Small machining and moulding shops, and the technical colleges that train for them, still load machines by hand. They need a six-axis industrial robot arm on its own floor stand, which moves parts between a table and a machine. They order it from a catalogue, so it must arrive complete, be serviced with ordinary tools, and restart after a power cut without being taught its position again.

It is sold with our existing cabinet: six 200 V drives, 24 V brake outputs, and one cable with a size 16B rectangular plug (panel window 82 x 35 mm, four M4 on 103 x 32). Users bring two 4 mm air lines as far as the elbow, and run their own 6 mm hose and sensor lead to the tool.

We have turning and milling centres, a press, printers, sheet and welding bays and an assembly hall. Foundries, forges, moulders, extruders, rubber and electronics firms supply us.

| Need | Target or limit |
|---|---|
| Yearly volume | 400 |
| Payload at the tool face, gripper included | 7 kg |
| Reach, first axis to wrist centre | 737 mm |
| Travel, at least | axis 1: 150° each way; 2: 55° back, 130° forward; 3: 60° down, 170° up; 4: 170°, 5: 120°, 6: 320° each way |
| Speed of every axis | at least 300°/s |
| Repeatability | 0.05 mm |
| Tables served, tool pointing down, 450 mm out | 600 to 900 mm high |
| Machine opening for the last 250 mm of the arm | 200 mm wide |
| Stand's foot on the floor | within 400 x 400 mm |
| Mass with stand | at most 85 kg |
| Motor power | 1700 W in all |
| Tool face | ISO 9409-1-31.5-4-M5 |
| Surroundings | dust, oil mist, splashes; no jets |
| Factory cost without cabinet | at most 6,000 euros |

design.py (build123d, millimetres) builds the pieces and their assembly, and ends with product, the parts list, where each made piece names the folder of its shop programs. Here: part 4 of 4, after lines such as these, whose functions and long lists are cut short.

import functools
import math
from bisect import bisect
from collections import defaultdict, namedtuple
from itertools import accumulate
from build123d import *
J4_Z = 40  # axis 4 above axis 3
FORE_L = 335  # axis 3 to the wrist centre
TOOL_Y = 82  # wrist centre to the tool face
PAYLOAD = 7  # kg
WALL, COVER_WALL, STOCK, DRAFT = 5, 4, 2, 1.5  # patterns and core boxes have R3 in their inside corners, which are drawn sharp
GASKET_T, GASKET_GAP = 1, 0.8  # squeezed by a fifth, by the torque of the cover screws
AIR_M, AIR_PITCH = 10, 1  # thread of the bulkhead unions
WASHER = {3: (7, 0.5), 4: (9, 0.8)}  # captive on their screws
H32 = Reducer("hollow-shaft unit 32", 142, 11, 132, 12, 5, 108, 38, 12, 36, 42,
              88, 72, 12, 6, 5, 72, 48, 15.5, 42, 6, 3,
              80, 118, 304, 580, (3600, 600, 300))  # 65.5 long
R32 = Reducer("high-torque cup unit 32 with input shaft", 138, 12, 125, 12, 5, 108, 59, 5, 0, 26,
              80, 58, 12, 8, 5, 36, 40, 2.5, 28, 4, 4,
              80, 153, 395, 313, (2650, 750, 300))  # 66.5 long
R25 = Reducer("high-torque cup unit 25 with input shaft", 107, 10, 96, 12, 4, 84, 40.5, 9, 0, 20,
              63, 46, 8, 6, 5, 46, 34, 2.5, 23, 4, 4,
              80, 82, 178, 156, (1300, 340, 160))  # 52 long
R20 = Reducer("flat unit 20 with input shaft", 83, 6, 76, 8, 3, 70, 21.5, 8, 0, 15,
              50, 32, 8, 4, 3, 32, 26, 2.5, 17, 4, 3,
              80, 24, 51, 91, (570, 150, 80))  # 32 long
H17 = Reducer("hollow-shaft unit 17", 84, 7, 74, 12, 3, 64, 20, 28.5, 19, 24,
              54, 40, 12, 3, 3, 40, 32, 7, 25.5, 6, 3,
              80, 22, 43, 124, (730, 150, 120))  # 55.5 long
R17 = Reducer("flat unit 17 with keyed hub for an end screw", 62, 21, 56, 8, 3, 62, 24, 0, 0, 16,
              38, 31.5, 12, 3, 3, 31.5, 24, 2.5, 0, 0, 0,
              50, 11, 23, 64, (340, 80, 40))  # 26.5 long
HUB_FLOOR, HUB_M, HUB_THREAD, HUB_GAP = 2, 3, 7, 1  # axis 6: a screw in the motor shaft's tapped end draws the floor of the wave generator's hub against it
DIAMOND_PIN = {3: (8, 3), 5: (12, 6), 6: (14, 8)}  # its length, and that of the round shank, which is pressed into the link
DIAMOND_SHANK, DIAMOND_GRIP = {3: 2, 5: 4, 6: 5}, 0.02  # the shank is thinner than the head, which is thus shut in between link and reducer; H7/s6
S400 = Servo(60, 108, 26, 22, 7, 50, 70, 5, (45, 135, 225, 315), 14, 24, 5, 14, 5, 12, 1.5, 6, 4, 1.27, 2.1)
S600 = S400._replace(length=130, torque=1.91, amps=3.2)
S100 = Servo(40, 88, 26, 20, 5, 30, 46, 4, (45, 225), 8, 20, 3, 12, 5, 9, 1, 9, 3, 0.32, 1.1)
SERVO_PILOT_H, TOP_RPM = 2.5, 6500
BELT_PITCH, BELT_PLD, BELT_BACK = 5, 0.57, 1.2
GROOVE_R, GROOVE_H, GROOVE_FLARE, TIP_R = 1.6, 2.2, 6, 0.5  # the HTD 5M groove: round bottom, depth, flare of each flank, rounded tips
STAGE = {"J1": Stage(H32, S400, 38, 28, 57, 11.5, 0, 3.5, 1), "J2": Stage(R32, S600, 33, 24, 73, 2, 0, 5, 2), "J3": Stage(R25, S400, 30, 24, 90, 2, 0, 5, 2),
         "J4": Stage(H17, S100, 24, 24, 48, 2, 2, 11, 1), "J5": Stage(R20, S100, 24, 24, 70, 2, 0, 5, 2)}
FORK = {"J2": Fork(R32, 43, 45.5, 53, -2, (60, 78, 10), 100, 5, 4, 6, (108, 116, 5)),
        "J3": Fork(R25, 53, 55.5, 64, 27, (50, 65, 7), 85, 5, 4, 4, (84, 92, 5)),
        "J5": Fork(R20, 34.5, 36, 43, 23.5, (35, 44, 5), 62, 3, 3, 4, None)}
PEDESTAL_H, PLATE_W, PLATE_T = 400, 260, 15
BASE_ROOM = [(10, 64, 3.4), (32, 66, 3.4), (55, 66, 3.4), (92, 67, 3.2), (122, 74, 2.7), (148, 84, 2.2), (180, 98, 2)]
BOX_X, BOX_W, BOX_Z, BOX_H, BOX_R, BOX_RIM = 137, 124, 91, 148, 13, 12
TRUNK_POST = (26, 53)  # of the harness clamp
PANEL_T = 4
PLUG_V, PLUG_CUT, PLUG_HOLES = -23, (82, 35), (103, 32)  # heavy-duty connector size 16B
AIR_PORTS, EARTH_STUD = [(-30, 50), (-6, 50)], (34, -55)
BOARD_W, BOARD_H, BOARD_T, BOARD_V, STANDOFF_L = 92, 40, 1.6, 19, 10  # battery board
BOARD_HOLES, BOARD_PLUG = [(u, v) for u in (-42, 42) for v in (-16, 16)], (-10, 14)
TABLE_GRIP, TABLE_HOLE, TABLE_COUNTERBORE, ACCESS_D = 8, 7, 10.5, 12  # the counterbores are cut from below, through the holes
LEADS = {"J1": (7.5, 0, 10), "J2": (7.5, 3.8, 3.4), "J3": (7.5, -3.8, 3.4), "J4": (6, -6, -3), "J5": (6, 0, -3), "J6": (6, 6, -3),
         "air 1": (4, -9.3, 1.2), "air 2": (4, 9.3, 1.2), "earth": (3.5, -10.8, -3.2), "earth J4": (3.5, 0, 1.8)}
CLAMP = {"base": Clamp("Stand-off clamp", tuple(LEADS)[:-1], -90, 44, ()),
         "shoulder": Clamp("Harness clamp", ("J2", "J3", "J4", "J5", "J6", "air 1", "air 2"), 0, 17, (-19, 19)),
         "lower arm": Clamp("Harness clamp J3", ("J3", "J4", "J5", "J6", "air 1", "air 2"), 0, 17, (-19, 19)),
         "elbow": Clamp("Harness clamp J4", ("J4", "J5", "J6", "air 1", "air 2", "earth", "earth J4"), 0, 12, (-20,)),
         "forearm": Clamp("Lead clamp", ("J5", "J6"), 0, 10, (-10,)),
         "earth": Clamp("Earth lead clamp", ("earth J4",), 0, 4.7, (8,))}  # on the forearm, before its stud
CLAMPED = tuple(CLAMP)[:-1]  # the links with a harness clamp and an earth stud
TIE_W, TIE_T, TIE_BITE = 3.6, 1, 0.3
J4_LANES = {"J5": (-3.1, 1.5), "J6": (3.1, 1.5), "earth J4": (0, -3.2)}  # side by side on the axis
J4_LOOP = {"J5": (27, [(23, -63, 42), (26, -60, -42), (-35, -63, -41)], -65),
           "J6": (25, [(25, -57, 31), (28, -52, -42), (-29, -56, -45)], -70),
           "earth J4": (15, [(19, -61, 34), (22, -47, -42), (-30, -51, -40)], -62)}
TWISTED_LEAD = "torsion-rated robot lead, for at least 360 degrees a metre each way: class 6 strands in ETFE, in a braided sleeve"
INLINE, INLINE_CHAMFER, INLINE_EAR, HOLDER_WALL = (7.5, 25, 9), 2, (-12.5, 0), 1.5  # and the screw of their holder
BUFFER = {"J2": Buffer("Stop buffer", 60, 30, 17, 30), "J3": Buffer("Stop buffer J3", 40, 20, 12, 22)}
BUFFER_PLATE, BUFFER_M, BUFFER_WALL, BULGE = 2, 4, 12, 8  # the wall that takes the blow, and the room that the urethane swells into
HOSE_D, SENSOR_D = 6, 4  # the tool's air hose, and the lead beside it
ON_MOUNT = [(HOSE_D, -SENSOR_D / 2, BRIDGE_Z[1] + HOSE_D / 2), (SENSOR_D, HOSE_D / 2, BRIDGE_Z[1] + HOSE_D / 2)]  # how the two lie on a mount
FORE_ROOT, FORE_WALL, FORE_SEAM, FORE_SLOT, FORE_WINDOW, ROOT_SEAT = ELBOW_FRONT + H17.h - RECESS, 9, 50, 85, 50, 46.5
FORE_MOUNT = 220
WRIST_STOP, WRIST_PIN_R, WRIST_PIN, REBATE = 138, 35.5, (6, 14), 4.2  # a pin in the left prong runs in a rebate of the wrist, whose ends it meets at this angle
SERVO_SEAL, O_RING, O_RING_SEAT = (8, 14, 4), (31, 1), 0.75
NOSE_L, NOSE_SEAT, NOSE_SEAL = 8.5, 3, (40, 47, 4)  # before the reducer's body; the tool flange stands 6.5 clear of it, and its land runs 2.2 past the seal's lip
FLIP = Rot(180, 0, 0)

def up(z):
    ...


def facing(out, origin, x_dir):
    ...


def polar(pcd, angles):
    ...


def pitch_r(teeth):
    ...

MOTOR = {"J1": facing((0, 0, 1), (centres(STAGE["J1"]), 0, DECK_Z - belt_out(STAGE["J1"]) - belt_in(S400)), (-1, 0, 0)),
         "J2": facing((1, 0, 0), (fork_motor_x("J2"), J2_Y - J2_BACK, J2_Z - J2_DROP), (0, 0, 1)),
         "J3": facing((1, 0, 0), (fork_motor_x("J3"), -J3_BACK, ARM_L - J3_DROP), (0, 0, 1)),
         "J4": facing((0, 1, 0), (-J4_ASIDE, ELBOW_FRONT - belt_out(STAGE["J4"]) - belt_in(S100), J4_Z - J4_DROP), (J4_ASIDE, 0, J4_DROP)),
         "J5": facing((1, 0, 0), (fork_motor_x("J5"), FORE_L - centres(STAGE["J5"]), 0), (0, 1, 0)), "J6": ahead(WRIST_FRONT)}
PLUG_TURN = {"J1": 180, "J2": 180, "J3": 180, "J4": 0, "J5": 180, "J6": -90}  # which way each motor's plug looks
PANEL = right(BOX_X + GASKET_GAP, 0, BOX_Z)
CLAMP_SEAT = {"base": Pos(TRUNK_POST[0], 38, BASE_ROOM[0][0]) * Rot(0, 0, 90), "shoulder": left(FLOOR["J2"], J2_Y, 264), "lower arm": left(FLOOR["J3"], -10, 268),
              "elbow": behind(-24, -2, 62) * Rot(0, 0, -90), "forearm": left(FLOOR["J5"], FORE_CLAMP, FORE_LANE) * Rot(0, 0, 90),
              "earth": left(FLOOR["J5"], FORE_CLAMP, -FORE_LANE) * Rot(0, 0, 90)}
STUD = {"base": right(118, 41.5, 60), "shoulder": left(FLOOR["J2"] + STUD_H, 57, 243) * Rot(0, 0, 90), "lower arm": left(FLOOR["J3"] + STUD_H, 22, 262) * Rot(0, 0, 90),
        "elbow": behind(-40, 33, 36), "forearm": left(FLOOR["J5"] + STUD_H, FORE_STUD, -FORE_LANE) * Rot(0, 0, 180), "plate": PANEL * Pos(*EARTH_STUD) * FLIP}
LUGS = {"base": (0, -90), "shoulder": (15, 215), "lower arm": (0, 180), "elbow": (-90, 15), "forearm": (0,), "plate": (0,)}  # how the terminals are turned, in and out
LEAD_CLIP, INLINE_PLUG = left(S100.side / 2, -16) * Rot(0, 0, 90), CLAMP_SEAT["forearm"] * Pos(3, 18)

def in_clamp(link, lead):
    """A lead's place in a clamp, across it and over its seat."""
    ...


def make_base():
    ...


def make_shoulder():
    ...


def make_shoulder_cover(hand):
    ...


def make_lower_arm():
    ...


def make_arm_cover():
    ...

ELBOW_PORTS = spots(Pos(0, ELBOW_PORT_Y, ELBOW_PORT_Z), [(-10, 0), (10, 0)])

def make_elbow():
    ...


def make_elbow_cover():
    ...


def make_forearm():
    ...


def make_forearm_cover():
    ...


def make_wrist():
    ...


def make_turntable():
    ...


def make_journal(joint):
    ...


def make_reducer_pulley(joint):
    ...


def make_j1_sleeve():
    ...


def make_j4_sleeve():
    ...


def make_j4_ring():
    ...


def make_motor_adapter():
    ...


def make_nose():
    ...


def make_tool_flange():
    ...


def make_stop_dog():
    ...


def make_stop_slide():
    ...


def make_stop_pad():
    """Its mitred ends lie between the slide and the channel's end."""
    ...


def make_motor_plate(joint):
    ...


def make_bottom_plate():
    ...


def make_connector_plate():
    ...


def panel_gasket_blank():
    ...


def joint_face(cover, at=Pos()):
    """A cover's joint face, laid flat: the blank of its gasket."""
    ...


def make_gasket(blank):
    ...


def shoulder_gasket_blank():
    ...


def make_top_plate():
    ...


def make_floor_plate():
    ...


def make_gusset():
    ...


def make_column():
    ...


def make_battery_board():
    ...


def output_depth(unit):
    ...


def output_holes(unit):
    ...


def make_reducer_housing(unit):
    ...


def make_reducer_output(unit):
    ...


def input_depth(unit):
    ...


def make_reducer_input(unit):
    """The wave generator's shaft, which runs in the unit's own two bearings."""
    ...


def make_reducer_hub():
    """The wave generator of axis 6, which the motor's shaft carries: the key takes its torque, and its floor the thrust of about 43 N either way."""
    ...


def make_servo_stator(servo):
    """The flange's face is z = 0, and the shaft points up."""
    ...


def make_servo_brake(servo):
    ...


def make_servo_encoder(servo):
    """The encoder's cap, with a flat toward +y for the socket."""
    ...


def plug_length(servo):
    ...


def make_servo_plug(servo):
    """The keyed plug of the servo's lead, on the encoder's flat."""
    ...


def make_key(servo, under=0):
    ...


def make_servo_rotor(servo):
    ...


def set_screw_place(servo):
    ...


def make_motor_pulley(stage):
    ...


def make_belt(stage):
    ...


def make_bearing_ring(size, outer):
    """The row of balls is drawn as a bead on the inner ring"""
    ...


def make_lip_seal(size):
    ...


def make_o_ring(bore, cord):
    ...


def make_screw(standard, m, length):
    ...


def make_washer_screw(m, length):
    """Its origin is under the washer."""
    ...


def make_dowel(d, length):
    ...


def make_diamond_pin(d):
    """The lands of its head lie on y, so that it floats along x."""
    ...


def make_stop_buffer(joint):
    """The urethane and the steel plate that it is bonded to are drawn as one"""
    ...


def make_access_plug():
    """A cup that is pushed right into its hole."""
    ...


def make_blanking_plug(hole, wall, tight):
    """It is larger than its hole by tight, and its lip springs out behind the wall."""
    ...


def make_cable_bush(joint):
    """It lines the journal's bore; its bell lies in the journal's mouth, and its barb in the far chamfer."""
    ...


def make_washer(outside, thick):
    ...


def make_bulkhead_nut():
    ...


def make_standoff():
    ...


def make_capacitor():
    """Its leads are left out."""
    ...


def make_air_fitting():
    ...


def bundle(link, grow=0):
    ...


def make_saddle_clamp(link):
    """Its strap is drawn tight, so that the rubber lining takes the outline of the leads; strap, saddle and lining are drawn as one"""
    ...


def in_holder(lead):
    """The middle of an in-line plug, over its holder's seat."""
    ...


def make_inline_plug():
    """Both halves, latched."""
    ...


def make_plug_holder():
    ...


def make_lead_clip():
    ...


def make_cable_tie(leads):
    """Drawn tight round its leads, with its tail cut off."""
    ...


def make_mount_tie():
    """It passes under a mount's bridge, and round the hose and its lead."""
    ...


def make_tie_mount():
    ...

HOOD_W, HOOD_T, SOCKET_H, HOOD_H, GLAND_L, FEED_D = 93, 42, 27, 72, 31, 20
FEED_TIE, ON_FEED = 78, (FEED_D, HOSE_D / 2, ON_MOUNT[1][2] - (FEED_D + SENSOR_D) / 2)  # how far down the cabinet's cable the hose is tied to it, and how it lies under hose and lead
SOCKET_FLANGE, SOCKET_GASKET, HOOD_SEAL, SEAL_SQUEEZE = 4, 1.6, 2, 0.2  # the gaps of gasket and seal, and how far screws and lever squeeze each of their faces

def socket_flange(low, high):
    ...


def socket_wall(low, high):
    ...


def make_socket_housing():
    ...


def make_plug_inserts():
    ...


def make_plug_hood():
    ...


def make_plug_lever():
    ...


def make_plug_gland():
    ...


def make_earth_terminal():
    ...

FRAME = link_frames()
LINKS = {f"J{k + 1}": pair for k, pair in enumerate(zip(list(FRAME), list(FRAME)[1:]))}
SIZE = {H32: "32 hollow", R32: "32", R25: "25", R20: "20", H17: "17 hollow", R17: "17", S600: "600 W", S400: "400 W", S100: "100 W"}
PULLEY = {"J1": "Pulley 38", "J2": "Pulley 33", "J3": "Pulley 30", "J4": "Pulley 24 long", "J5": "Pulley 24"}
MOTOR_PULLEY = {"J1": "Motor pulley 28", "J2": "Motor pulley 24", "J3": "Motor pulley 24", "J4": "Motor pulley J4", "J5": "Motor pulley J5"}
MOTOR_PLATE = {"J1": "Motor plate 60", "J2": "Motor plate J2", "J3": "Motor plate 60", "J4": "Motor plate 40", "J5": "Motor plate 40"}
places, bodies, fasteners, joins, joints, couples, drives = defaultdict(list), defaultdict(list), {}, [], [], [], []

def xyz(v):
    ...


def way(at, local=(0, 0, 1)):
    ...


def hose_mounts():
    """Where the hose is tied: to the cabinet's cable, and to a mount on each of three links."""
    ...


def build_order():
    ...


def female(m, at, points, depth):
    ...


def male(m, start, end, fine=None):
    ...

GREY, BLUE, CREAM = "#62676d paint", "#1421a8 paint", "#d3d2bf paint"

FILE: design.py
def piece_list():
    pieces = {}  # the links come from the foundry in T6, and 42CrMo4 quenched and tempered; neither is a step of the shop's
    for material, finish, names in (
            ("aluminium A356", GREY, ("Base", "Shoulder cover right", "Shoulder cover left", "Arm cover", "Elbow", "Elbow cover", "Forearm", "Forearm cover")),
            ("aluminium A356", BLUE, ("Shoulder", "Lower arm", "Wrist")), ("aluminium 6061-T6", BLUE, ("Ring J4", "Motor adapter", "Nose")),
            ("aluminium 6061-T6", "aluminium", ("Turntable", *PULLEY.values())), ("steel C45", "blackened steel", [f"Journal {j}" for j in FORK]),
            ("alloy steel 42CrMo4", "nickel", ("Tool flange",)), ("alloy steel 42CrMo4", "blackened steel", ("Stop dog", "Stop slide")),
            ("acetal (POM)", "white plastic", ("Sleeve J1", "Sleeve J4")), ("aluminium 1050-H14", "aluminium", ("Stop pad",)),
            ("mild steel S235", "zinc steel", ("Bottom plate", *MOTOR_PLATE.values())), ("mild steel S235", GREY, ("Connector plate",)),
            ("mild steel S235", CREAM, ("Floor plate", "Column", "Top plate", "Gusset")), ("FR4", "green", ("Battery board",)),
            ("rubber NBR", "black rubber", [f"{g} gasket" for g in ("Connector", "Shoulder", "Arm", "Elbow", "Forearm")])):
        pieces |= {name: {"folder": name.lower().replace(" ", "_"), "material": material, "finish": finish} for name in names}

    def buy(name, bought, material, finish, grams, **more):
        pieces[name] = {"bought": bought, "material": material, "finish": finish, "grams": grams, **more}

    for unit in (H32, R32, R25, R20, H17, R17):
        name, grams = f"Reducer {SIZE[unit]}", unit.grams
        title = f"strain wave reducer, {unit.kind}, {unit.ratio} to 1, {unit.rated} N m, peak {unit.peak} N m, crossed roller bearing for {unit.moment} N m"
        buy(f"{name} housing", title, "alloy steel", "grey steel", grams[0])
        buy(f"{name} output", title, "bearing steel", "bright steel", grams[1], threads=female(unit.om, up(unit.h), output_holes(unit), output_depth(unit)))
        buy(f"{name} input", title, "alloy steel", "bright steel", grams[2],
            threads=female(unit.im, up(-unit.spigot - unit.proud) * FLIP, polar(unit.ipcd, [360 * (k + 0.5) / unit.inn for k in range(unit.inn)]), input_depth(unit)))
    for servo, grams in ((S600, (1030, 370, 70, 20, 430)), (S400, (720, 370, 70, 20, 320)), (S100, (290, 170, 45, 12, 105))):
        title = f"AC servo motor {SIZE[servo]} 200 V, {servo.side} frame, {servo.torque} N m, {servo.amps} A, {TOP_RPM} rpm, with 24 V brake and 23-bit absolute encoder"
        for part, material, finish, g in zip(("stator", "brake", "encoder", "plug", "rotor"), ("steel", "steel", "PBT", "PA6", "steel"),
                                             ("black paint", "grey steel", "#a01818 plastic", "dark grey plastic", "bright steel"), grams):
            buy(f"Servo {SIZE[servo]} {part}", title, material, finish, g)
    pieces["Servo 100 W rotor"]["threads"] = female(HUB_M, up(S100.shaft_l), [(0, 0)], HUB_THREAD)
    for servo in (S400, S100):
        buy(f"Key {servo.key}", f"parallel key DIN 6885 A {servo.key} x {servo.key} x {servo.key_l}", "steel", "bright steel", round(servo.key ** 2 * servo.key_l * 0.0073, 1))
    for joint, stage in STAGE.items():
        servo, length = stage.servo, stage.teeth * BELT_PITCH
        root = pitch_r(stage.small) - BELT_PLD - GROOVE_H - servo.shaft / 2
        buy(MOTOR_PULLEY[joint], f"timing pulley HTD 5M, {stage.small} teeth, {servo.belt} mm belt, {('one rim', 'two rims')[stage.rims - 1]}, bore {servo.shaft}, keyway",
            "aluminium 6061", "aluminium", round(stage.small ** 2 * (servo.belt + 3) * 0.0045), threads=female(servo.set_m, set_screw_place(servo) * up(root), [(0, 0)], root))
        buy(f"Belt {length}", f"timing belt HTD 5M, {stage.servo.belt} wide, endless, {length} long, {stage.teeth} teeth", "rubber", "black rubber", round(length * stage.servo.belt * 0.0034), flexible=True)
    for fork, number, grams in zip(FORK.values(), (6812, 6810, 6707), (52, 26, 8)):
        for ring in ("outer", "inner"):
            buy(f"Bearing {fork.bearing[0]} {ring} ring", "sealed ball bearing {}-2RS, {} x {} x {}".format(number, *fork.bearing), "bearing steel", "ground steel", grams)
    for size in (FORK["J2"].seal, FORK["J3"].seal, NOSE_SEAL, SERVO_SEAL):
        buy(f"Lip seal {size[0]}", "rotary shaft seal {} x {} x {}, NBR".format(*size), "rubber NBR", "black rubber", round(size[0] / 9))
    pieces["O-ring 31x1"] = {"bought": "ORING {}x{}".format(*O_RING)}
    for part, material, finish, grams in (("Socket housing", "aluminium", "#8b9094 paint", 110), ("Plug inserts", "PC", "light grey plastic", 150), ("Plug hood", "aluminium", "#8b9094 paint", 190),
                                          ("Plug lever", "stainless steel", "bright steel", 25), ("Plug gland", "PA6", "black plastic", 35),
                                          ("Socket gasket", "rubber NBR", "black rubber", 4), ("Hood seal", "rubber NBR", "black rubber", 3)):
        buy(part, "heavy-duty connector set, size 16B, 72 poles and earth, 250 V 10 A, with hood, lever and M32 cable gland", material, finish, grams)
    for size in BUFFER.values():
        pad = size.high - BUFFER_PLATE
        buy(size.piece, f"urethane stop buffer {size.width} x {size.length} x {pad}, 90 Shore A, bonded to a {BUFFER_PLATE} mm steel plate, for two M{BUFFER_M}", "TPU", "#101a80 rubber",
            round(size.width * size.length * (pad * 0.0011 + BUFFER_PLATE * 0.0078)))
    buy("Blanking plug", f"rubber blanking plug for a {FORE_WINDOW} mm hole", "rubber NBR", "black rubber", 9)
    buy("Access plug", f"rubber cup plug for a {ACCESS_D} mm hole", "rubber NBR", "black rubber", 1)
    buy("Standoff", f"hexagon standoff M3 x {STANDOFF_L}, male-female, brass", "brass", "brass", 2, threads=[male(3, 0, -PANEL_T), *female(3, up(STANDOFF_L), [(0, 0)], 6)])
    buy("Air fitting", f"push-in bulkhead union M{AIR_M} x {AIR_PITCH}, 4 mm tube, 10 bar", "brass", "brass", 12, threads=[male(AIR_M, 0, -10, AIR_PITCH)])
    for link in CLAMPED:
        clamp, girth = CLAMP[link], bundle(link).outer_wire().length
        buy(clamp.piece, f"strap clamp with rubber lining, drawn tight on a {girth / math.pi:.0f} mm bundle, M3", "PA6", "black plastic", round(girth / 10),
            threads=[] if clamp.ears else female(3, CLAMP_SEAT[link].inverse() * Pos(*TRUNK_POST, BASE_ROOM[0][0]) * FLIP, [(0, 0)], 9))
    buy(CLAMP["earth"].piece, f"P-clip with rubber lining, drawn tight on a {LEADS['earth J4'][0]} mm lead, M3", "PA6", "black plastic", 1)
    buy("In-line plug", "slim keyed and latched in-line plug and socket, 12 poles at 2 mm pitch, 250 V 4 A, with strain relief", "PA6", "white plastic", 3)
    buy("Plug holder", "nylon clip for two in-line plugs, M3", "PA6", "black plastic", 2)
    buy("Lead clip", f"self-adhesive clip for a {LEADS['J6'][0]} mm lead", "PA6", "black plastic", 0.3)
    for tie in ("Cable tie", "Mount tie", "Harness tie"):
        buy(tie, f"cable tie 100 x {TIE_W}", "PA6", "black plastic", 0.3)
    buy("Feed tie", f"cable tie 150 x {TIE_W}", "PA6", "black plastic", 0.5)
    for m, length in ((3, 12), (4, 6), (4, 8), (4, 10), (4, 14)):
        buy(f"Washer screw M{m}x{length}", f"socket cap screw M{m} x {length} with a captive hardened washer {WASHER[m][0]} x {WASHER[m][1]}, DIN 6900-1", "alloy steel", "zinc steel",
            round(m * m * (length + 3 * m) * 0.0055, 1), threads=[male(m, 0, WASHER[m][1] - length)])
    buy("Earth terminal", "ring terminal M4, 2.5 mm2", "copper", "tin", 1)
    buy("Capacitor", "double-layer capacitor 1 F, 5.5 V, with radial leads, in a plastic case", "PA6", "black plastic", 4)
    buy("Lock washer", "toothed lock washer DIN 6797 A 4.3", "spring steel", "zinc steel", 0.2)
    for joint, fork in FORK.items():
        buy(f"Cable bush {joint}", f"nylon snap bush for a {fork.bearing[0] - 10} mm hole", "PA6", "black plastic", round(fork.bearing[0] / 15))
    buy("Tie mount", "self-adhesive cable tie mount 20 x 20", "PA6", "white plastic", 1)
    for d, (length, _) in DIAMOND_PIN.items():
        buy(f"Diamond pin {d}x{length}", f"diamond locating pin {d} x {length}, large head, hardened and ground, shank {DIAMOND_SHANK[d]} s6", "bearing steel", "ground steel", round(d * d * length * 0.0048, 1))
    pieces |= {f"Dowel {size}": {"bought": f"ISO2338 {size}"} for size in ("6x16", "4x12", "3x8")}
    buy("Dowel 6x14", "hardened dowel pin {} m6 x {}, steel, ISO 8734".format(*WRIST_PIN), "steel", "ground steel", 3)
    pieces["Bulkhead nut"] = {"bought": f"ISO4035 M{AIR_M}x{AIR_PITCH}"}
    # Cap screws are class 12.9, the others 10.9; all but the earth screws go in with medium thread locker
    return pieces | {name: {"bought": standard, **({"finish": "zinc steel"} if "M10" in name or "Button" in name else {})} for name, standard in fasteners.items()}


# ---- Ways of the harness. A way is a list of corners (link, x, y, z), each in its link's own coordinates, and with a bend radius where it has its own.
# The harness is made and tested on the bench with its plugs on, and is drawn in from the base, the wrist's leads first. Each joint twists the length between two clamps.
# Only the two in-line plugs and, last, the earth lead pass axis 4; the servos of axes 5 and 6 have short leads of their own.
INSERT_X, TRUNK_R, FEED_R, BEND, J4_BEND = BOX_X + GASKET_GAP + PANEL_T - 3, 28, 66, 3.1, 3.5  # bends of single leads, and of those that axis 4 twists, are in diameters
THROUGH_TIE = (-TIE_W / 2, 0, TIE_W / 2)
LEAD_FINISH = {"air": "blue plastic", "earth": "#9acd32 plastic"}


def held(link, along, lead=None):
    """A point on the line of a clamp: that of one lead, or of the trunk's middle."""
    u, v = in_clamp(link, lead) if lead else (0, CLAMP[link].high)
    return (link, *(CLAMP_SEAT[link] * Pos(u, along, v)).position)

def at_plug(joint, outlet, out=0):
    """A point out from a motor's plug; its outlet looks across the motor, away from it, and toward its shaft by the three parts of outlet."""
    servo, (u, v, w) = STAGE[joint].servo if joint in STAGE else S100, outlet
    mouth = Vector(u * servo.side / 4, servo.side / 2 - 7.5 + 3.5 * v, servo.cap / 2 - servo.length + (not v) * w * plug_length(servo) / 2)
    return (LINKS[joint][0], *(MOTOR[joint] * Rot(0, 0, PLUG_TURN[joint]) * Pos(mouth + Vector(outlet).normalized() * out)).position)


def at_lug(stud, k, out=0):
    """A point out from the barrel of a stud's first or second terminal."""
    return (stud if stud in FRAME else "base", *(STUD[stud] * Rot(0, 0, LUGS[stud][k]) * Pos(-14 - out, 0, 2.5 + 0.8 * k)).position)


def through_j4(lead, front):
    """A lead's way out of the elbow's clamp, round its loop and along axis 4 to its front corner."""
    (x, z), (run, corners, rear) = J4_LANES[lead], J4_LOOP[lead]
    return [run, *(("elbow", *corner) for corner in corners), ("elbow", x, rear, J4_Z + z), ("forearm", x, front, z)]


def at_inline(lead, end, out=0):
    return ("forearm", *(INLINE_PLUG * Pos(math.copysign(LEADS[lead][0] / 2, in_holder(lead).position.X), end * (INLINE[1] / 2 + out), in_holder(lead).position.Z)).position)


def on_panel(u, v, depth):
    return ("base", *(PANEL * Pos(u, v, -depth)).position)


def at_port(k, below=0):
    return ("elbow", *(ELBOW_PORTS[k] * up(-10 - below)).position)


SIDE, OTHER_SIDE, TAIL, SLANT = (1, 0, 0), (-1, 0, 0), (0, 0, -1), (0, 1, 0.9)  # outlets
# The trunk twists over a loose turn in the front of the base for axis 1, and over one under the left arm cover for axis 3; it is clamped with each axis at mid-range
J1_LOOP_R, J3_LOOP_R = 33, 26
J1_LOOP = [held("base", 32), ("base", -25, 12, 81), ("base", -39, -49, 112), ("base", -9, -49, 33), ("base", 26, 43, 30), ("base", -2, -5, 100)]
J3_LOOP = [("lower arm", -102, -46, 383), ("lower arm", -83, 24, 369), ("lower arm", -79, 47, 317), ("lower arm", -91, -19, 295), ("lower arm", -85, -11, 360), ("elbow", -33, 11, -2)]
# A service loop beside the axis 1 motor lets the connector plate, with the battery, come 200 mm out
TRUNK = [("base", INSERT_X, -26, 71), ("base", 101, -26, 71), ("base", 84, -39, 93), ("base", 15, -39, 93), ("base", 15, -39, 37), ("base", 103, -39, 37),
         held("base", -77), held("base", 0), *((*corner, J1_LOOP_R) for corner in J1_LOOP), ("shoulder", 0, 5, 207, 26.5), ("shoulder", -16, 45, 211),
         held("shoulder", -54), held("shoulder", 0), (*held("shoulder", 62), 25), ("lower arm", -20, 0, 0, 26.5), ("lower arm", -18, -22, 130),
         held("lower arm", -56), held("lower arm", 0), held("lower arm", 14), *((*corner, J3_LOOP_R) for corner in J3_LOOP),
         held("elbow", -27), held("elbow", 0), held("elbow", 5)]
LAID = [("plate", 0, (0, 0, 1)), ("shoulder", -9, (-1, 0, 0))]  # where else its section lies one way: at the insert, and flat under the axis 2 motor
COIL = [("forearm", -54 - k / 2, FORE_L + y, z, 24) for k in range(9) for y, z in polar(78 - 2.4 * k, [100 - 45 * k])]  # a turn and a half under the left forearm cover takes axis 5
# Each lead: its corners before the trunk, where it joins and leaves the trunk (a clamp, and stations past that), and its corners after. A bare number is a run straight on.
WAYS = [
    ("J1", [], ("plate", 0), ("base", 0), [40, ("base", -14, 22, 15), at_plug("J1", OTHER_SIDE)]),
    ("J2", [], ("plate", 0), ("shoulder", 0), [23, ("shoulder", -101, -19, 289), at_plug("J2", TAIL, 17), at_plug("J2", TAIL)]),
    ("J3", [], ("plate", 0), ("lower arm", 0), [10, ("lower arm", -112, 0, 326), ("lower arm", -90, 45, 288), at_plug("J3", TAIL, 62), at_plug("J3", TAIL)]),
    ("J4", [], ("plate", 0), ("elbow", 0), [34, at_plug("J4", SIDE, 10), at_plug("J4", SIDE)]),
    ("J5", [], ("plate", 0), ("elbow", 0), [*through_j4("J5", 158), ("forearm", -26, 201, 21), held("forearm", -38, "J5"), at_inline("J5", -1)]),
    ("J6", [], ("plate", 0), ("elbow", 0), [*through_j4("J6", 161), ("forearm", -20, 198, 25), held("forearm", -22, "J6"), at_inline("J6", -1)]),
    ("J5", [at_inline("J5", 1), at_inline("J5", 1, 19), ("forearm", -55, 296.5, -22), ("forearm", -64, 262, -26), at_plug("J5", TAIL, 30), at_plug("J5", TAIL)], None, None, []),
    ("J6", [at_inline("J6", 1), at_inline("J6", 1, 25), *COIL, ("forearm", -63, 377, 12.5), ("forearm", -68, 362, -18), ("forearm", -56, 340, -18), ("forearm", -44, 338, -6),
     ("wrist", -23.8, -1, 0), at_plug("J6", SLANT, 10.5), at_plug("J6", SLANT)], None, None, []),
    ("air 1", [on_panel(*AIR_PORTS[0], 6), on_panel(*AIR_PORTS[0], 33), ("base", 100, -54, 103), ("base", 75, -54, 82), 14], ("plate", 7), ("elbow", 0),
     [23, ("elbow", 21, -9, 56), at_port(0, 15), at_port(0)]),
    ("air 2", [on_panel(*AIR_PORTS[1], 6), on_panel(*AIR_PORTS[1], 30), ("base", 104, -28, 108), 30], ("plate", 7), ("elbow", 0), [13, ("elbow", 21, -22, 29), at_port(1, 15), at_port(1)]),
    ("earth", [], ("plate", 0), ("base", -8), [31, at_lug("base", 0, 35), at_lug("base", 0)]),
    ("earth", [at_lug("base", 1), at_lug("base", 1, 20), 50], ("base", 0), ("shoulder", -4), [11, at_lug("shoulder", 0, 6), at_lug("shoulder", 0)]),
    ("earth", [at_lug("shoulder", 1), at_lug("shoulder", 1, 11), 10], ("shoulder", 2), ("lower arm", -2), [8, at_lug("lower arm", 0, 7), at_lug("lower arm", 0)]),
    ("earth", [at_lug("lower arm", 1), at_lug("lower arm", 1, 6), 30], ("lower arm", 5), ("elbow", 0), [29, at_lug("elbow", 0, 12), at_lug("elbow", 0)]),
    ("earth J4", [at_lug("elbow", 1), at_lug("elbow", 1, 40), 20], ("elbow", 0), ("elbow", 0),
     [*through_j4("earth J4", 160), ("forearm", -28, 199, -25), at_lug("forearm", 0, 26), at_lug("forearm", 0)]),
    ("earth", [at_lug("plate", 0), at_lug("plate", 0, 12), on_panel(1, -53, 21), on_panel(4, PLUG_V - 9, 18), on_panel(4, PLUG_V - 9, -1)], None, None, [])]

# Outside: the cabinet's cable, and the tool's air hose and sensor lead, which pass through points on the links; a link's name alone is the place where they are tied on
FEED = [("base", 245, 0, BOX_Z + PLUG_V), ("base", 329, 0, BOX_Z + PLUG_V), ("base", 346, 0, 10 - PEDESTAL_H), ("base", 450, 0, 10 - PEDESTAL_H)]
# From hold to hold the hose is 770, 530 and 720 long; pulled tight round the links at the ends of their ranges it needs 710, 480 and 650
HOSE = [("base", 315, -16, 75), ("base",), ("base", 310, 18, -101), ("base", 239, 31, -166), ("base", 168, -20, -83), ("base", 130, -84, 62), ("shoulder", 119, -44, 250),
        ("shoulder",), ("shoulder", 34, -65, 379), ("shoulder", -68, -48, 362), ("lower arm", -125, -25, 48), ("lower arm", -117, -39, 132), ("lower arm",),
        ("elbow", -36, -81, -2), ("elbow", -16, -80, 77), ("elbow", 14, -40, 116), ("elbow", 70, 25, 102),
        ("elbow", 86, 68, 30), ("elbow", 82, 104, -26), ("forearm", 68, 140, -18), ("forearm", 30, 166, 48), ("forearm",), ("forearm", -1.5, FORE_MOUNT + 20, 47)]  # the loop of axes 3 and 4
HOSE_TIES = (2, 3, 4, 5, 6, 9, 11, 13)  # the points between the mounts at which the two are tied together; these ties hang free, and go with the hose


def stations(corners, radius):
    """Points and directions along a way whose corners are rounded: the start, middle and end of each bend."""
    points = [(FRAME[link] * Pos(x, y, z)).position for link, x, y, z, *_ in corners]
    runs = [(b - a).normalized() for a, b in zip(points, points[1:])]
    out = [(corners[0][0], points[0], runs[0])]
    for corner, p, a, b in zip(corners[1:], points[1:], runs, runs[1:]):
        link, r, half = corner[0], (*corner, radius)[4], math.radians(a.get_angle(b)) / 2
        out += [(link, p - a * r * math.tan(half), a), (link, p + (b - a) * r * math.tan(half / 2) / (2 * math.cos(half)), (a + b).normalized()), (link, p + b * r * math.tan(half), b)]
    return [*out, (corners[-1][0], points[-1], runs[-1])]


def station(clamp, past=0):
    """The number of a trunk's station, counted from a clamp or from the connector plate."""
    return past + (3 * TRUNK.index(held(clamp, 0)) - 1 if clamp in CLAMP else 0)


@functools.cache
def trunk():
    """The trunk's stations, each with the way across its section, which twists evenly between the places where it is held."""
    line = stations(TRUNK, TRUNK_R)
    lies = {station(link): way(FRAME[link] * CLAMP_SEAT[link] * Rot(0, -CLAMP[link].turn, 0), (1, 0, 0)) for link in CLAMPED[:-1]}
    lies |= {station(clamp, past): way(FRAME[line[station(clamp, past)][0]], flat) for clamp, past, flat in LAID}
    out = [(*line[0], Vector(lies[0]))]
    for start, end in zip(sorted(lies), sorted(lies)[1:]):
        carried, lengths = [out[-1][3]], [0]
        for (_, p, a), (_, q, b) in zip(line[start:end], line[start + 1:]):
            carried.append(carried[-1] - (a + b) * (carried[-1].dot(b) / (1 + a.dot(b))))
            lengths.append(lengths[-1] + (q - p).length)
        twist = math.degrees(math.atan2(carried[-1].cross(Vector(lies[end])).dot(line[end][2]), carried[-1].dot(Vector(lies[end]))))
        out += [(*at, across.rotate(Axis((0, 0, 0), at[2]), twist * s / lengths[-1])) for at, across, s in zip(line[start + 1:], carried[1:], lengths[1:])]
    return out


def route(lead, before, join, leave, after):
    """One lead's stations: on its own way, in its lane of the trunk, and on its own way again."""
    d, u, v = LEADS[lead]
    if not leave:
        return stations(before, BEND * d)
    lane = [(link, p + across * u + across.cross(run) * v, run) for link, p, run, across in trunk()[station(*join):station(*leave) + 1]]

    def straight_on(link, p, run, length):
        return [(link, *(FRAME[link].inverse() * Pos(q)).position) for q in (p, p + run * length)]

    head = stations([*before[:-1], *straight_on(*lane[0], -before[-1])[::-1]], BEND * d)[:-1] if before else []
    return head + lane + stations([*straight_on(*lane[-1], after[0]), *after[1:]], (J4_BEND if lead in J4_LANES else BEND) * d)[1:]


def hanging(aside=0):
    """Stations of the hose, which passes freely through its points, or of a line beside it, which twists evenly from mount to mount."""
    seats = {k: FRAME[link] * hose_mounts()[link] for k, (link, *point) in enumerate(HOSE) if not point}
    at = [(FRAME[link] * Pos(*point) if point else seats[k] * Pos(ON_MOUNT[0][1], 0, ON_MOUNT[0][2])).position for k, (link, *point) in enumerate(HOSE)]
    chords = [(b - a).normalized() for a, b in zip(at, at[1:])]
    runs = [(a + b).normalized() for a, b in zip(chords[:1] + chords, chords + chords[-1:])]
    for k, seat in seats.items():
        runs[k] = Plane(seat).y_dir * math.copysign(1, runs[k].dot(Plane(seat).y_dir))
    sides = list(accumulate(runs, lambda side, run: (side - run * side.dot(run)).normalized(), initial=Vector(1, 0, 0)))[1:]
    for last, k in zip([-1, *seats], seats):
        twist = math.degrees(math.atan2(sides[k].cross(Plane(seats[k]).x_dir).dot(runs[k]), sides[k].dot(Plane(seats[k]).x_dir)))
        sides = [side.rotate(Axis((0, 0, 0), run), twist * min(max(i - last, 0) / (k - last), 1)) for i, (side, run) in enumerate(zip(sides, runs))]
    return [(link, p + side * aside, run) for (link, *_), p, side, run in zip(HOSE, at, sides, runs)]


def cable(d, finish, way_points, bought=None):
    kept = [s for s, before in zip(way_points, [None, *way_points]) if not before or (s[1] - before[1]).length > 0.5]
    return {"d": d, "finish": finish, **({"bought": bought} if bought else {}), "through": [[link, xyz(p), xyz(run)] for link, p, run in kept]}


def tied(line):
    """The hose, or its lead, runs straight through each tie."""
    return [(link, p + run * along, run) for k, (link, p, run) in enumerate(line) for along in (THROUGH_TIE if k in HOSE_TIES or len(HOSE[k]) == 1 else (0,))]


def hose_ties():
    """The ties round the hose and its lead."""
    return [(link, facing(run, p, (q - p).cross(run))) for k, ((link, p, run), (_, q, _)) in enumerate(zip(hanging(), hanging(1))) if k in HOSE_TIES]


def harness():
    cables = [cable(LEADS[lead][0], LEAD_FINISH.get(lead.split()[0], "#d2691e rubber"), route(lead, before, join, leave, after),
                    TWISTED_LEAD if leave and leave[0] != "base" and not lead.startswith("air") else None)  # every electric lead that crosses axes 1 to 4
              for lead, before, join, leave, after in WAYS]
    depth = STANDOFF_L + BOARD_T + 6
    battery = [*(on_panel(BOARD_PLUG[0], BOARD_V - BOARD_PLUG[1], depth + out) for out in (0, 12)), *(on_panel(BOARD_PLUG[0], PLUG_V - 4, out) for out in (depth + 12, -1))]
    return cables + [cable(3, "red plastic", stations(battery, 10)), cable(FEED_D, "black rubber", stations(FEED, FEED_R)),
                     cable(HOSE_D, "#1546c8 plastic", tied(hanging())), cable(SENSOR_D, "black rubber", tied(hanging((HOSE_D + SENSOR_D) / 2)))]


def copies(piece, name):
    return [at * piece for at in places[name]]


if __name__ == "__main__":
    order = build_order()
    assembly = Compound(children=[
        *copies(make_floor_plate(), "Floor plate"),  # Floor plate
        *copies(make_column(), "Column"),  # Column
        *copies(make_top_plate(), "Top plate"),  # Top plate
        *copies(make_gusset(), "Gusset"),  # Gusset
        *copies(make_dowel(6, 16), "Dowel 6x16"),  # Dowel 6x16
        *copies(make_servo_stator(S400), "Servo 400 W stator"),  # Servo 400 W stator
        *copies(make_servo_brake(S400), "Servo 400 W brake"),  # Servo 400 W brake
        *copies(make_servo_encoder(S400), "Servo 400 W encoder"),  # Servo 400 W encoder
        *copies(make_servo_plug(S400), "Servo 400 W plug"),  # Servo 400 W plug
        *copies(make_servo_rotor(S400), "Servo 400 W rotor"),  # Servo 400 W rotor
        *copies(make_key(S400), "Key 5"),  # Key 5
        *copies(make_motor_plate("J1"), "Motor plate 60"),  # Motor plate 60
        *copies(make_base(), "Base"),  # Base
        *copies(make_bottom_plate(), "Bottom plate"),  # Bottom plate
        *copies(make_turntable(), "Turntable"),  # Turntable
        *copies(make_lip_seal(FORK["J2"].seal), "Lip seal 108"),  # Lip seal 108
        *copies(make_dowel(4, 12), "Dowel 4x12"),  # Dowel 4x12
        *copies(make_j1_sleeve(), "Sleeve J1"),  # Sleeve J1
        *copies(make_shoulder(), "Shoulder"),  # Shoulder
        *copies(make_lower_arm(), "Lower arm"),  # Lower arm
        *copies(make_servo_stator(S600), "Servo 600 W stator"),  # Servo 600 W stator
        *copies(make_servo_brake(S600), "Servo 600 W brake"),  # Servo 600 W brake
        *copies(make_servo_encoder(S600), "Servo 600 W encoder"),  # Servo 600 W encoder
        *copies(make_servo_plug(S600), "Servo 600 W plug"),  # Servo 600 W plug
        *copies(make_servo_rotor(S600), "Servo 600 W rotor"),  # Servo 600 W rotor
        *copies(make_motor_plate("J2"), "Motor plate J2"),  # Motor plate J2
        *copies(make_bearing_ring(FORK["J2"].bearing, True), "Bearing 60 outer ring"),  # Bearing 60 outer ring
        *copies(make_bearing_ring(FORK["J2"].bearing, False), "Bearing 60 inner ring"),  # Bearing 60 inner ring
        *copies(make_journal("J2"), "Journal J2"),  # Journal J2
        *copies(make_cable_bush("J2"), "Cable bush J2"),  # Cable bush J2
        *copies(make_elbow(), "Elbow"),  # Elbow
        *copies(make_lip_seal(FORK["J3"].seal), "Lip seal 84"),  # Lip seal 84
        *copies(make_bearing_ring(FORK["J3"].bearing, True), "Bearing 50 outer ring"),  # Bearing 50 outer ring
        *copies(make_bearing_ring(FORK["J3"].bearing, False), "Bearing 50 inner ring"),  # Bearing 50 inner ring
        *copies(make_journal("J3"), "Journal J3"),  # Journal J3
        *copies(make_cable_bush("J3"), "Cable bush J3"),  # Cable bush J3
        *copies(make_servo_stator(S100), "Servo 100 W stator"),  # Servo 100 W stator
        *copies(make_servo_brake(S100), "Servo 100 W brake"),  # Servo 100 W brake
        *copies(make_servo_encoder(S100), "Servo 100 W encoder"),  # Servo 100 W encoder
        *copies(make_servo_plug(S100), "Servo 100 W plug"),  # Servo 100 W plug
        *copies(make_servo_rotor(S100), "Servo 100 W rotor"),  # Servo 100 W rotor
        *copies(make_key(S100), "Key 3"),  # Key 3
        *copies(make_motor_plate("J4"), "Motor plate 40"),  # Motor plate 40
        *copies(make_j4_ring(), "Ring J4"),  # Ring J4
        *copies(make_forearm(), "Forearm"),  # Forearm
        *copies(make_j4_sleeve(), "Sleeve J4"),  # Sleeve J4
        *copies(make_wrist(), "Wrist"),  # Wrist
        *copies(make_bearing_ring(FORK["J5"].bearing, True), "Bearing 35 outer ring"),  # Bearing 35 outer ring
        *copies(make_bearing_ring(FORK["J5"].bearing, False), "Bearing 35 inner ring"),  # Bearing 35 inner ring
        *copies(make_journal("J5"), "Journal J5"),  # Journal J5
        *copies(make_cable_bush("J5"), "Cable bush J5"),  # Cable bush J5
        *copies(make_dowel(3, 8), "Dowel 3x8"),  # Dowel 3x8
        *copies(make_nose(), "Nose"),  # Nose
        *copies(make_lip_seal(NOSE_SEAL), "Lip seal 40"),  # Lip seal 40
        *copies(make_lip_seal(SERVO_SEAL), "Lip seal 8"),  # Lip seal 8
        *copies(make_o_ring(*O_RING), "O-ring 31x1"),  # O-ring 31x1
        *copies(make_motor_adapter(), "Motor adapter"),  # Motor adapter
        *copies(make_tool_flange(), "Tool flange"),  # Tool flange
        *copies(make_air_fitting(), "Air fitting"),  # Air fitting
        *copies(make_connector_plate(), "Connector plate"),  # Connector plate
        *copies(socket_flange(-SEAL_SQUEEZE, SOCKET_GASKET + SEAL_SQUEEZE), "Socket gasket"),  # Socket gasket
        *copies(make_socket_housing(), "Socket housing"),  # Socket housing
        *copies(socket_wall(SOCKET_H - HOOD_SEAL - SEAL_SQUEEZE, SOCKET_H + SEAL_SQUEEZE), "Hood seal"),  # Hood seal
        *copies(make_plug_inserts(), "Plug inserts"),  # Plug inserts
        *copies(make_plug_hood(), "Plug hood"),  # Plug hood
        *copies(make_plug_lever(), "Plug lever"),  # Plug lever
        *copies(make_plug_gland(), "Plug gland"),  # Plug gland
        *copies(make_bulkhead_nut(), "Bulkhead nut"),  # Bulkhead nut
        *copies(make_washer(8, 0.5), "Lock washer"),  # Lock washer
        *copies(make_earth_terminal(), "Earth terminal"),  # Earth terminal
        *copies(make_standoff(), "Standoff"),  # Standoff
        *copies(make_battery_board(), "Battery board"),  # Battery board
        *copies(make_capacitor(), "Capacitor"),  # Capacitor
        *copies(make_gasket(panel_gasket_blank()), "Connector gasket"),  # Connector gasket
        *copies(make_gasket(shoulder_gasket_blank()), "Shoulder gasket"),  # Shoulder gasket
        *copies(make_shoulder_cover(1), "Shoulder cover right"),  # Shoulder cover right
        *copies(make_gasket(joint_face(make_arm_cover())), "Arm gasket"),  # Arm gasket
        *copies(make_arm_cover(), "Arm cover"),  # Arm cover
        *copies(make_gasket(joint_face(make_forearm_cover())), "Forearm gasket"),  # Forearm gasket
        *copies(make_forearm_cover(), "Forearm cover"),  # Forearm cover
        *copies(make_shoulder_cover(-1), "Shoulder cover left"),  # Shoulder cover left
        *copies(make_gasket(joint_face(make_elbow_cover())), "Elbow gasket"),  # Elbow gasket
        *copies(make_elbow_cover(), "Elbow cover"),  # Elbow cover
        *copies(make_tie_mount(), "Tie mount"),  # Tie mount
        *copies(make_reducer_housing(H32), "Reducer 32 hollow housing"),  # Reducer 32 hollow housing
        *copies(make_reducer_output(H32), "Reducer 32 hollow output"),  # Reducer 32 hollow output
        *copies(make_reducer_input(H32), "Reducer 32 hollow input"),  # Reducer 32 hollow input
        *copies(make_reducer_housing(R32), "Reducer 32 housing"),  # Reducer 32 housing
        *copies(make_reducer_output(R32), "Reducer 32 output"),  # Reducer 32 output
        *copies(make_reducer_input(R32), "Reducer 32 input"),  # Reducer 32 input
        *copies(make_reducer_housing(R25), "Reducer 25 housing"),  # Reducer 25 housing
        *copies(make_reducer_output(R25), "Reducer 25 output"),  # Reducer 25 output
        *copies(make_reducer_input(R25), "Reducer 25 input"),  # Reducer 25 input
        *copies(make_reducer_housing(H17), "Reducer 17 hollow housing"),  # Reducer 17 hollow housing
        *copies(make_reducer_output(H17), "Reducer 17 hollow output"),  # Reducer 17 hollow output
        *copies(make_reducer_input(H17), "Reducer 17 hollow input"),  # Reducer 17 hollow input
        *copies(make_reducer_housing(R20), "Reducer 20 housing"),  # Reducer 20 housing
        *copies(make_reducer_output(R20), "Reducer 20 output"),  # Reducer 20 output
        *copies(make_reducer_input(R20), "Reducer 20 input"),  # Reducer 20 input
        *copies(make_reducer_housing(R17), "Reducer 17 housing"),  # Reducer 17 housing
        *copies(make_reducer_output(R17), "Reducer 17 output"),  # Reducer 17 output
        *copies(make_reducer_hub(), "Reducer 17 input"),  # Reducer 17 input
        *copies(make_reducer_pulley("J1"), "Pulley 38"),  # Pulley 38
        *copies(make_motor_pulley(STAGE["J1"]), "Motor pulley 28"),  # Motor pulley 28
        *copies(make_belt(STAGE["J1"]), "Belt 285"),  # Belt 285
        *copies(make_reducer_pulley("J2"), "Pulley 33"),  # Pulley 33
        *copies(make_motor_pulley(STAGE["J2"]), "Motor pulley 24"),  # Motor pulley 24
        *copies(make_belt(STAGE["J2"]), "Belt 365"),  # Belt 365
        *copies(make_reducer_pulley("J3"), "Pulley 30"),  # Pulley 30
        *copies(make_belt(STAGE["J3"]), "Belt 450"),  # Belt 450
        *copies(make_reducer_pulley("J4"), "Pulley 24 long"),  # Pulley 24 long
        *copies(make_motor_pulley(STAGE["J4"]), "Motor pulley J4"),  # Motor pulley J4
        *copies(make_belt(STAGE["J4"]), "Belt 240"),  # Belt 240
        *copies(make_reducer_pulley("J5"), "Pulley 24"),  # Pulley 24
        *copies(make_motor_pulley(STAGE["J5"]), "Motor pulley J5"),  # Motor pulley J5
        *copies(make_belt(STAGE["J5"]), "Belt 350"),  # Belt 350
        *copies(make_stop_dog(), "Stop dog"),  # Stop dog
        *copies(make_stop_pad(), "Stop pad"),  # Stop pad
        *copies(make_stop_slide(), "Stop slide"),  # Stop slide
        *copies(make_stop_buffer("J2"), "Stop buffer"),  # Stop buffer
        *copies(make_stop_buffer("J3"), "Stop buffer J3"),  # Stop buffer J3
        *copies(make_blanking_plug(FORE_WINDOW, WALL + 1, 1), "Blanking plug"),  # Blanking plug
        *copies(make_access_plug(), "Access plug"),  # Access plug
        *copies(make_diamond_pin(6), "Diamond pin 6x14"),  # Diamond pin 6x14
        *copies(make_diamond_pin(5), "Diamond pin 5x12"),  # Diamond pin 5x12
        *copies(make_diamond_pin(3), "Diamond pin 3x8"),  # Diamond pin 3x8
        *copies(make_dowel(*WRIST_PIN), "Dowel 6x14"),  # Dowel 6x14
        *copies(make_saddle_clamp("base"), "Stand-off clamp"),  # Stand-off clamp
        *copies(make_saddle_clamp("shoulder"), "Harness clamp"),  # Harness clamp
        *copies(make_saddle_clamp("lower arm"), "Harness clamp J3"),  # Harness clamp J3
        *copies(make_saddle_clamp("elbow"), "Harness clamp J4"),  # Harness clamp J4
        *copies(make_saddle_clamp("forearm"), "Lead clamp"),  # Lead clamp
        *copies(make_saddle_clamp("earth"), "Earth lead clamp"),  # Earth lead clamp
        *copies(make_inline_plug(), "In-line plug"),  # In-line plug
        *copies(make_plug_holder(), "Plug holder"),  # Plug holder
        *copies(make_lead_clip(), "Lead clip"),  # Lead clip
        *copies(make_cable_tie([(HOSE_D, 0, 0), (SENSOR_D, 0, (HOSE_D + SENSOR_D) / 2)]), "Cable tie"),  # Cable tie
        *copies(make_mount_tie(), "Mount tie"),  # Mount tie
        *copies(make_cable_tie([*ON_MOUNT, ON_FEED]), "Feed tie"),  # Feed tie
        *copies(make_cable_tie([LEADS[lead] for lead in (*CLAMP["lower arm"].leads, "earth")]), "Harness tie"),  # Harness tie
        *copies(make_washer_screw(3, 12), "Washer screw M3x12"),  # Washer screw M3x12
        *copies(make_washer_screw(4, 6), "Washer screw M4x6"),  # Washer screw M4x6
        *copies(make_washer_screw(4, 8), "Washer screw M4x8"),  # Washer screw M4x8
        *copies(make_washer_screw(4, 10), "Washer screw M4x10"),  # Washer screw M4x10
        *copies(make_washer_screw(4, 14), "Washer screw M4x14"),  # Washer screw M4x14
        *copies(make_screw("ISO4762", 3, 6), "Screw M3x6"),  # Screw M3x6
        *copies(make_screw("ISO4762", 3, 8), "Screw M3x8"),  # Screw M3x8
        *copies(make_screw("ISO4762", 3, 10), "Screw M3x10"),  # Screw M3x10
        *copies(make_screw("ISO4762", 3, 12), "Screw M3x12"),  # Screw M3x12
        *copies(make_screw("ISO4762", 3, 16), "Screw M3x16"),  # Screw M3x16
        *copies(make_screw("ISO4762", 3, 35), "Screw M3x35"),  # Screw M3x35
        *copies(make_screw("ISO4762", 4, 8), "Screw M4x8"),  # Screw M4x8
        *copies(make_screw("ISO4762", 4, 10), "Screw M4x10"),  # Screw M4x10
        *copies(make_screw("ISO4762", 4, 12), "Screw M4x12"),  # Screw M4x12
        *copies(make_screw("ISO4762", 4, 14), "Screw M4x14"),  # Screw M4x14
        *copies(make_screw("ISO4762", 4, 16), "Screw M4x16"),  # Screw M4x16
        *copies(make_screw("ISO4762", 4, 20), "Screw M4x20"),  # Screw M4x20
        *copies(make_screw("ISO4762", 5, 10), "Screw M5x10"),  # Screw M5x10
        *copies(make_screw("ISO4762", 5, 12), "Screw M5x12"),  # Screw M5x12
        *copies(make_screw("ISO4762", 5, 20), "Screw M5x20"),  # Screw M5x20
        *copies(make_screw("ISO4762", 6, 16), "Screw M6x16"),  # Screw M6x16
        *copies(make_screw("ISO4762", 8, 20), "Screw M8x20"),  # Screw M8x20
        *copies(make_screw("ISO4762", 10, 25), "Screw M10x25"),  # Screw M10x25
        *copies(make_screw("ISO10642", 3, 10), "Countersunk screw M3x10"),  # Countersunk screw M3x10
        *copies(make_screw("ISO4026", 3, 6), "Set screw M3x6"),  # Set screw M3x6
        *copies(make_screw("ISO4026", 4, 6), "Set screw M4x6"),  # Set screw M4x6
        *copies(make_screw("ISO7380", 3, 10), "Button screw M3x10"),  # Button screw M3x10
        *copies(make_screw("ISO7380", 4, 8), "Button screw M4x8"),  # Button screw M4x8
        *copies(make_screw("ISO7380", 4, 10), "Button screw M4x10"),  # Button screw M4x10
        *copies(make_screw("ISO7380", 4, 12), "Button screw M4x12"),  # Button screw M4x12
        *copies(make_screw("ISO7380", 6, 16), "Button screw M6x16"),  # Button screw M6x16
    ])

    product = {
        "name": "Six-axis industrial robot arm, 7 kg, 737 mm, on its pedestal",
        "yearly": 400,
        "pieces": piece_list(),
        "bodies": dict(bodies),
        "joins": joins,
        "joints": joints,
        "couples": couples,
        "drives": drives,
        "tools": [{"on": "Tool flange-1", "at": xyz((FRAME["flange"] * Pos(0, TOOL_Y, 0)).position), "payload_kg": PAYLOAD}],
        # Rails, all from the cabinet through the 72-pole plug (250 V, 10 A a pole), ten poles for each axis:
        #   motors: 3 x 200 V from each axis's own drive; 2.1 A rated at J1 and J3 and 3.2 A at J2 (0.75 mm2), 1.1 A at J4 to J6 (0.34 mm2)
        #     each drive's current limit is AMPS_LIMIT: 6.8, 6.8, 3.3, 2.7, 3.2 and 2.3 A, which keeps its reducer under the repeated peak
        #   brakes: 24 V from each drive's brake output, 0.3 A each, 1.8 A in all; spring-applied
        #   encoders: 5 V, 0.1 A each, and a screened RS-485 pair, to each drive's encoder input
        #   backup: 3.6 V, 0.3 mA, fused, from the battery board to the six encoders while the cabinet is off; its capacitor feeds them while the cell is changed
        #   earth: 2.5 mm2 from the plug to a stud on the base, and on across each joint to studs on shoulder, lower arm, elbow and forearm;
        #     the wrist, whose only live part is its servo, is earthed by that servo's own core
        #   Each drive guards its motor against overload. The stop buttons on cabinet and pendant cut all six drives on two channels (safe torque off) and drop the brakes.
        # Cables 1 to 6: one sleeved lead (phases, earth, brake, encoder, backup) to the keyed plug of each servo, J1 to J4, and to the in-line plugs of J5 and J6;
        # 7 and 8: from these to their servos; 9 and 10: air, 7 bar, from the connector plate to the elbow; 11 to 15: the earth chain; 16: earth of the connector plate; 17: backup pair;
        # 18: the cabinet's cable; 19 and 20: the tool's air hose and its 24 V sensor lead, tied to mounts outside; the tool that they feed is left out
        "cables": harness(),
        "order": order,
        "show": [{"move": {"J2": 28, "J3": 4, "J5": -44}, "seconds": 1}, {"move": {"J2": -15, "J3": 15, "J5": -60, "J6": 90}, "seconds": 1},
                 {"move": {"J1": -70, "J4": 90, "J5": 50, "J6": -180}, "seconds": 1.5}, {"move": {"J2": 35, "J3": 12, "J4": 0, "J5": -45, "J6": 200}, "seconds": 1.2},
                 {"move": {"J1": 0, "J2": 0, "J3": 0, "J5": 0, "J6": 0}, "seconds": 1.5}],
        "carries": [{"on": ["Tool flange-1"], "newtons": round(PAYLOAD * 9.81)}],
        "stands": False,
        "mounted": ["Floor plate-1"],  # by four M12 anchors
        "spec": {"grams": 72000, "volts": 200, "watts": 1700, "mates": [["Tool flange-1", "PCD 31.5"]]},
    }
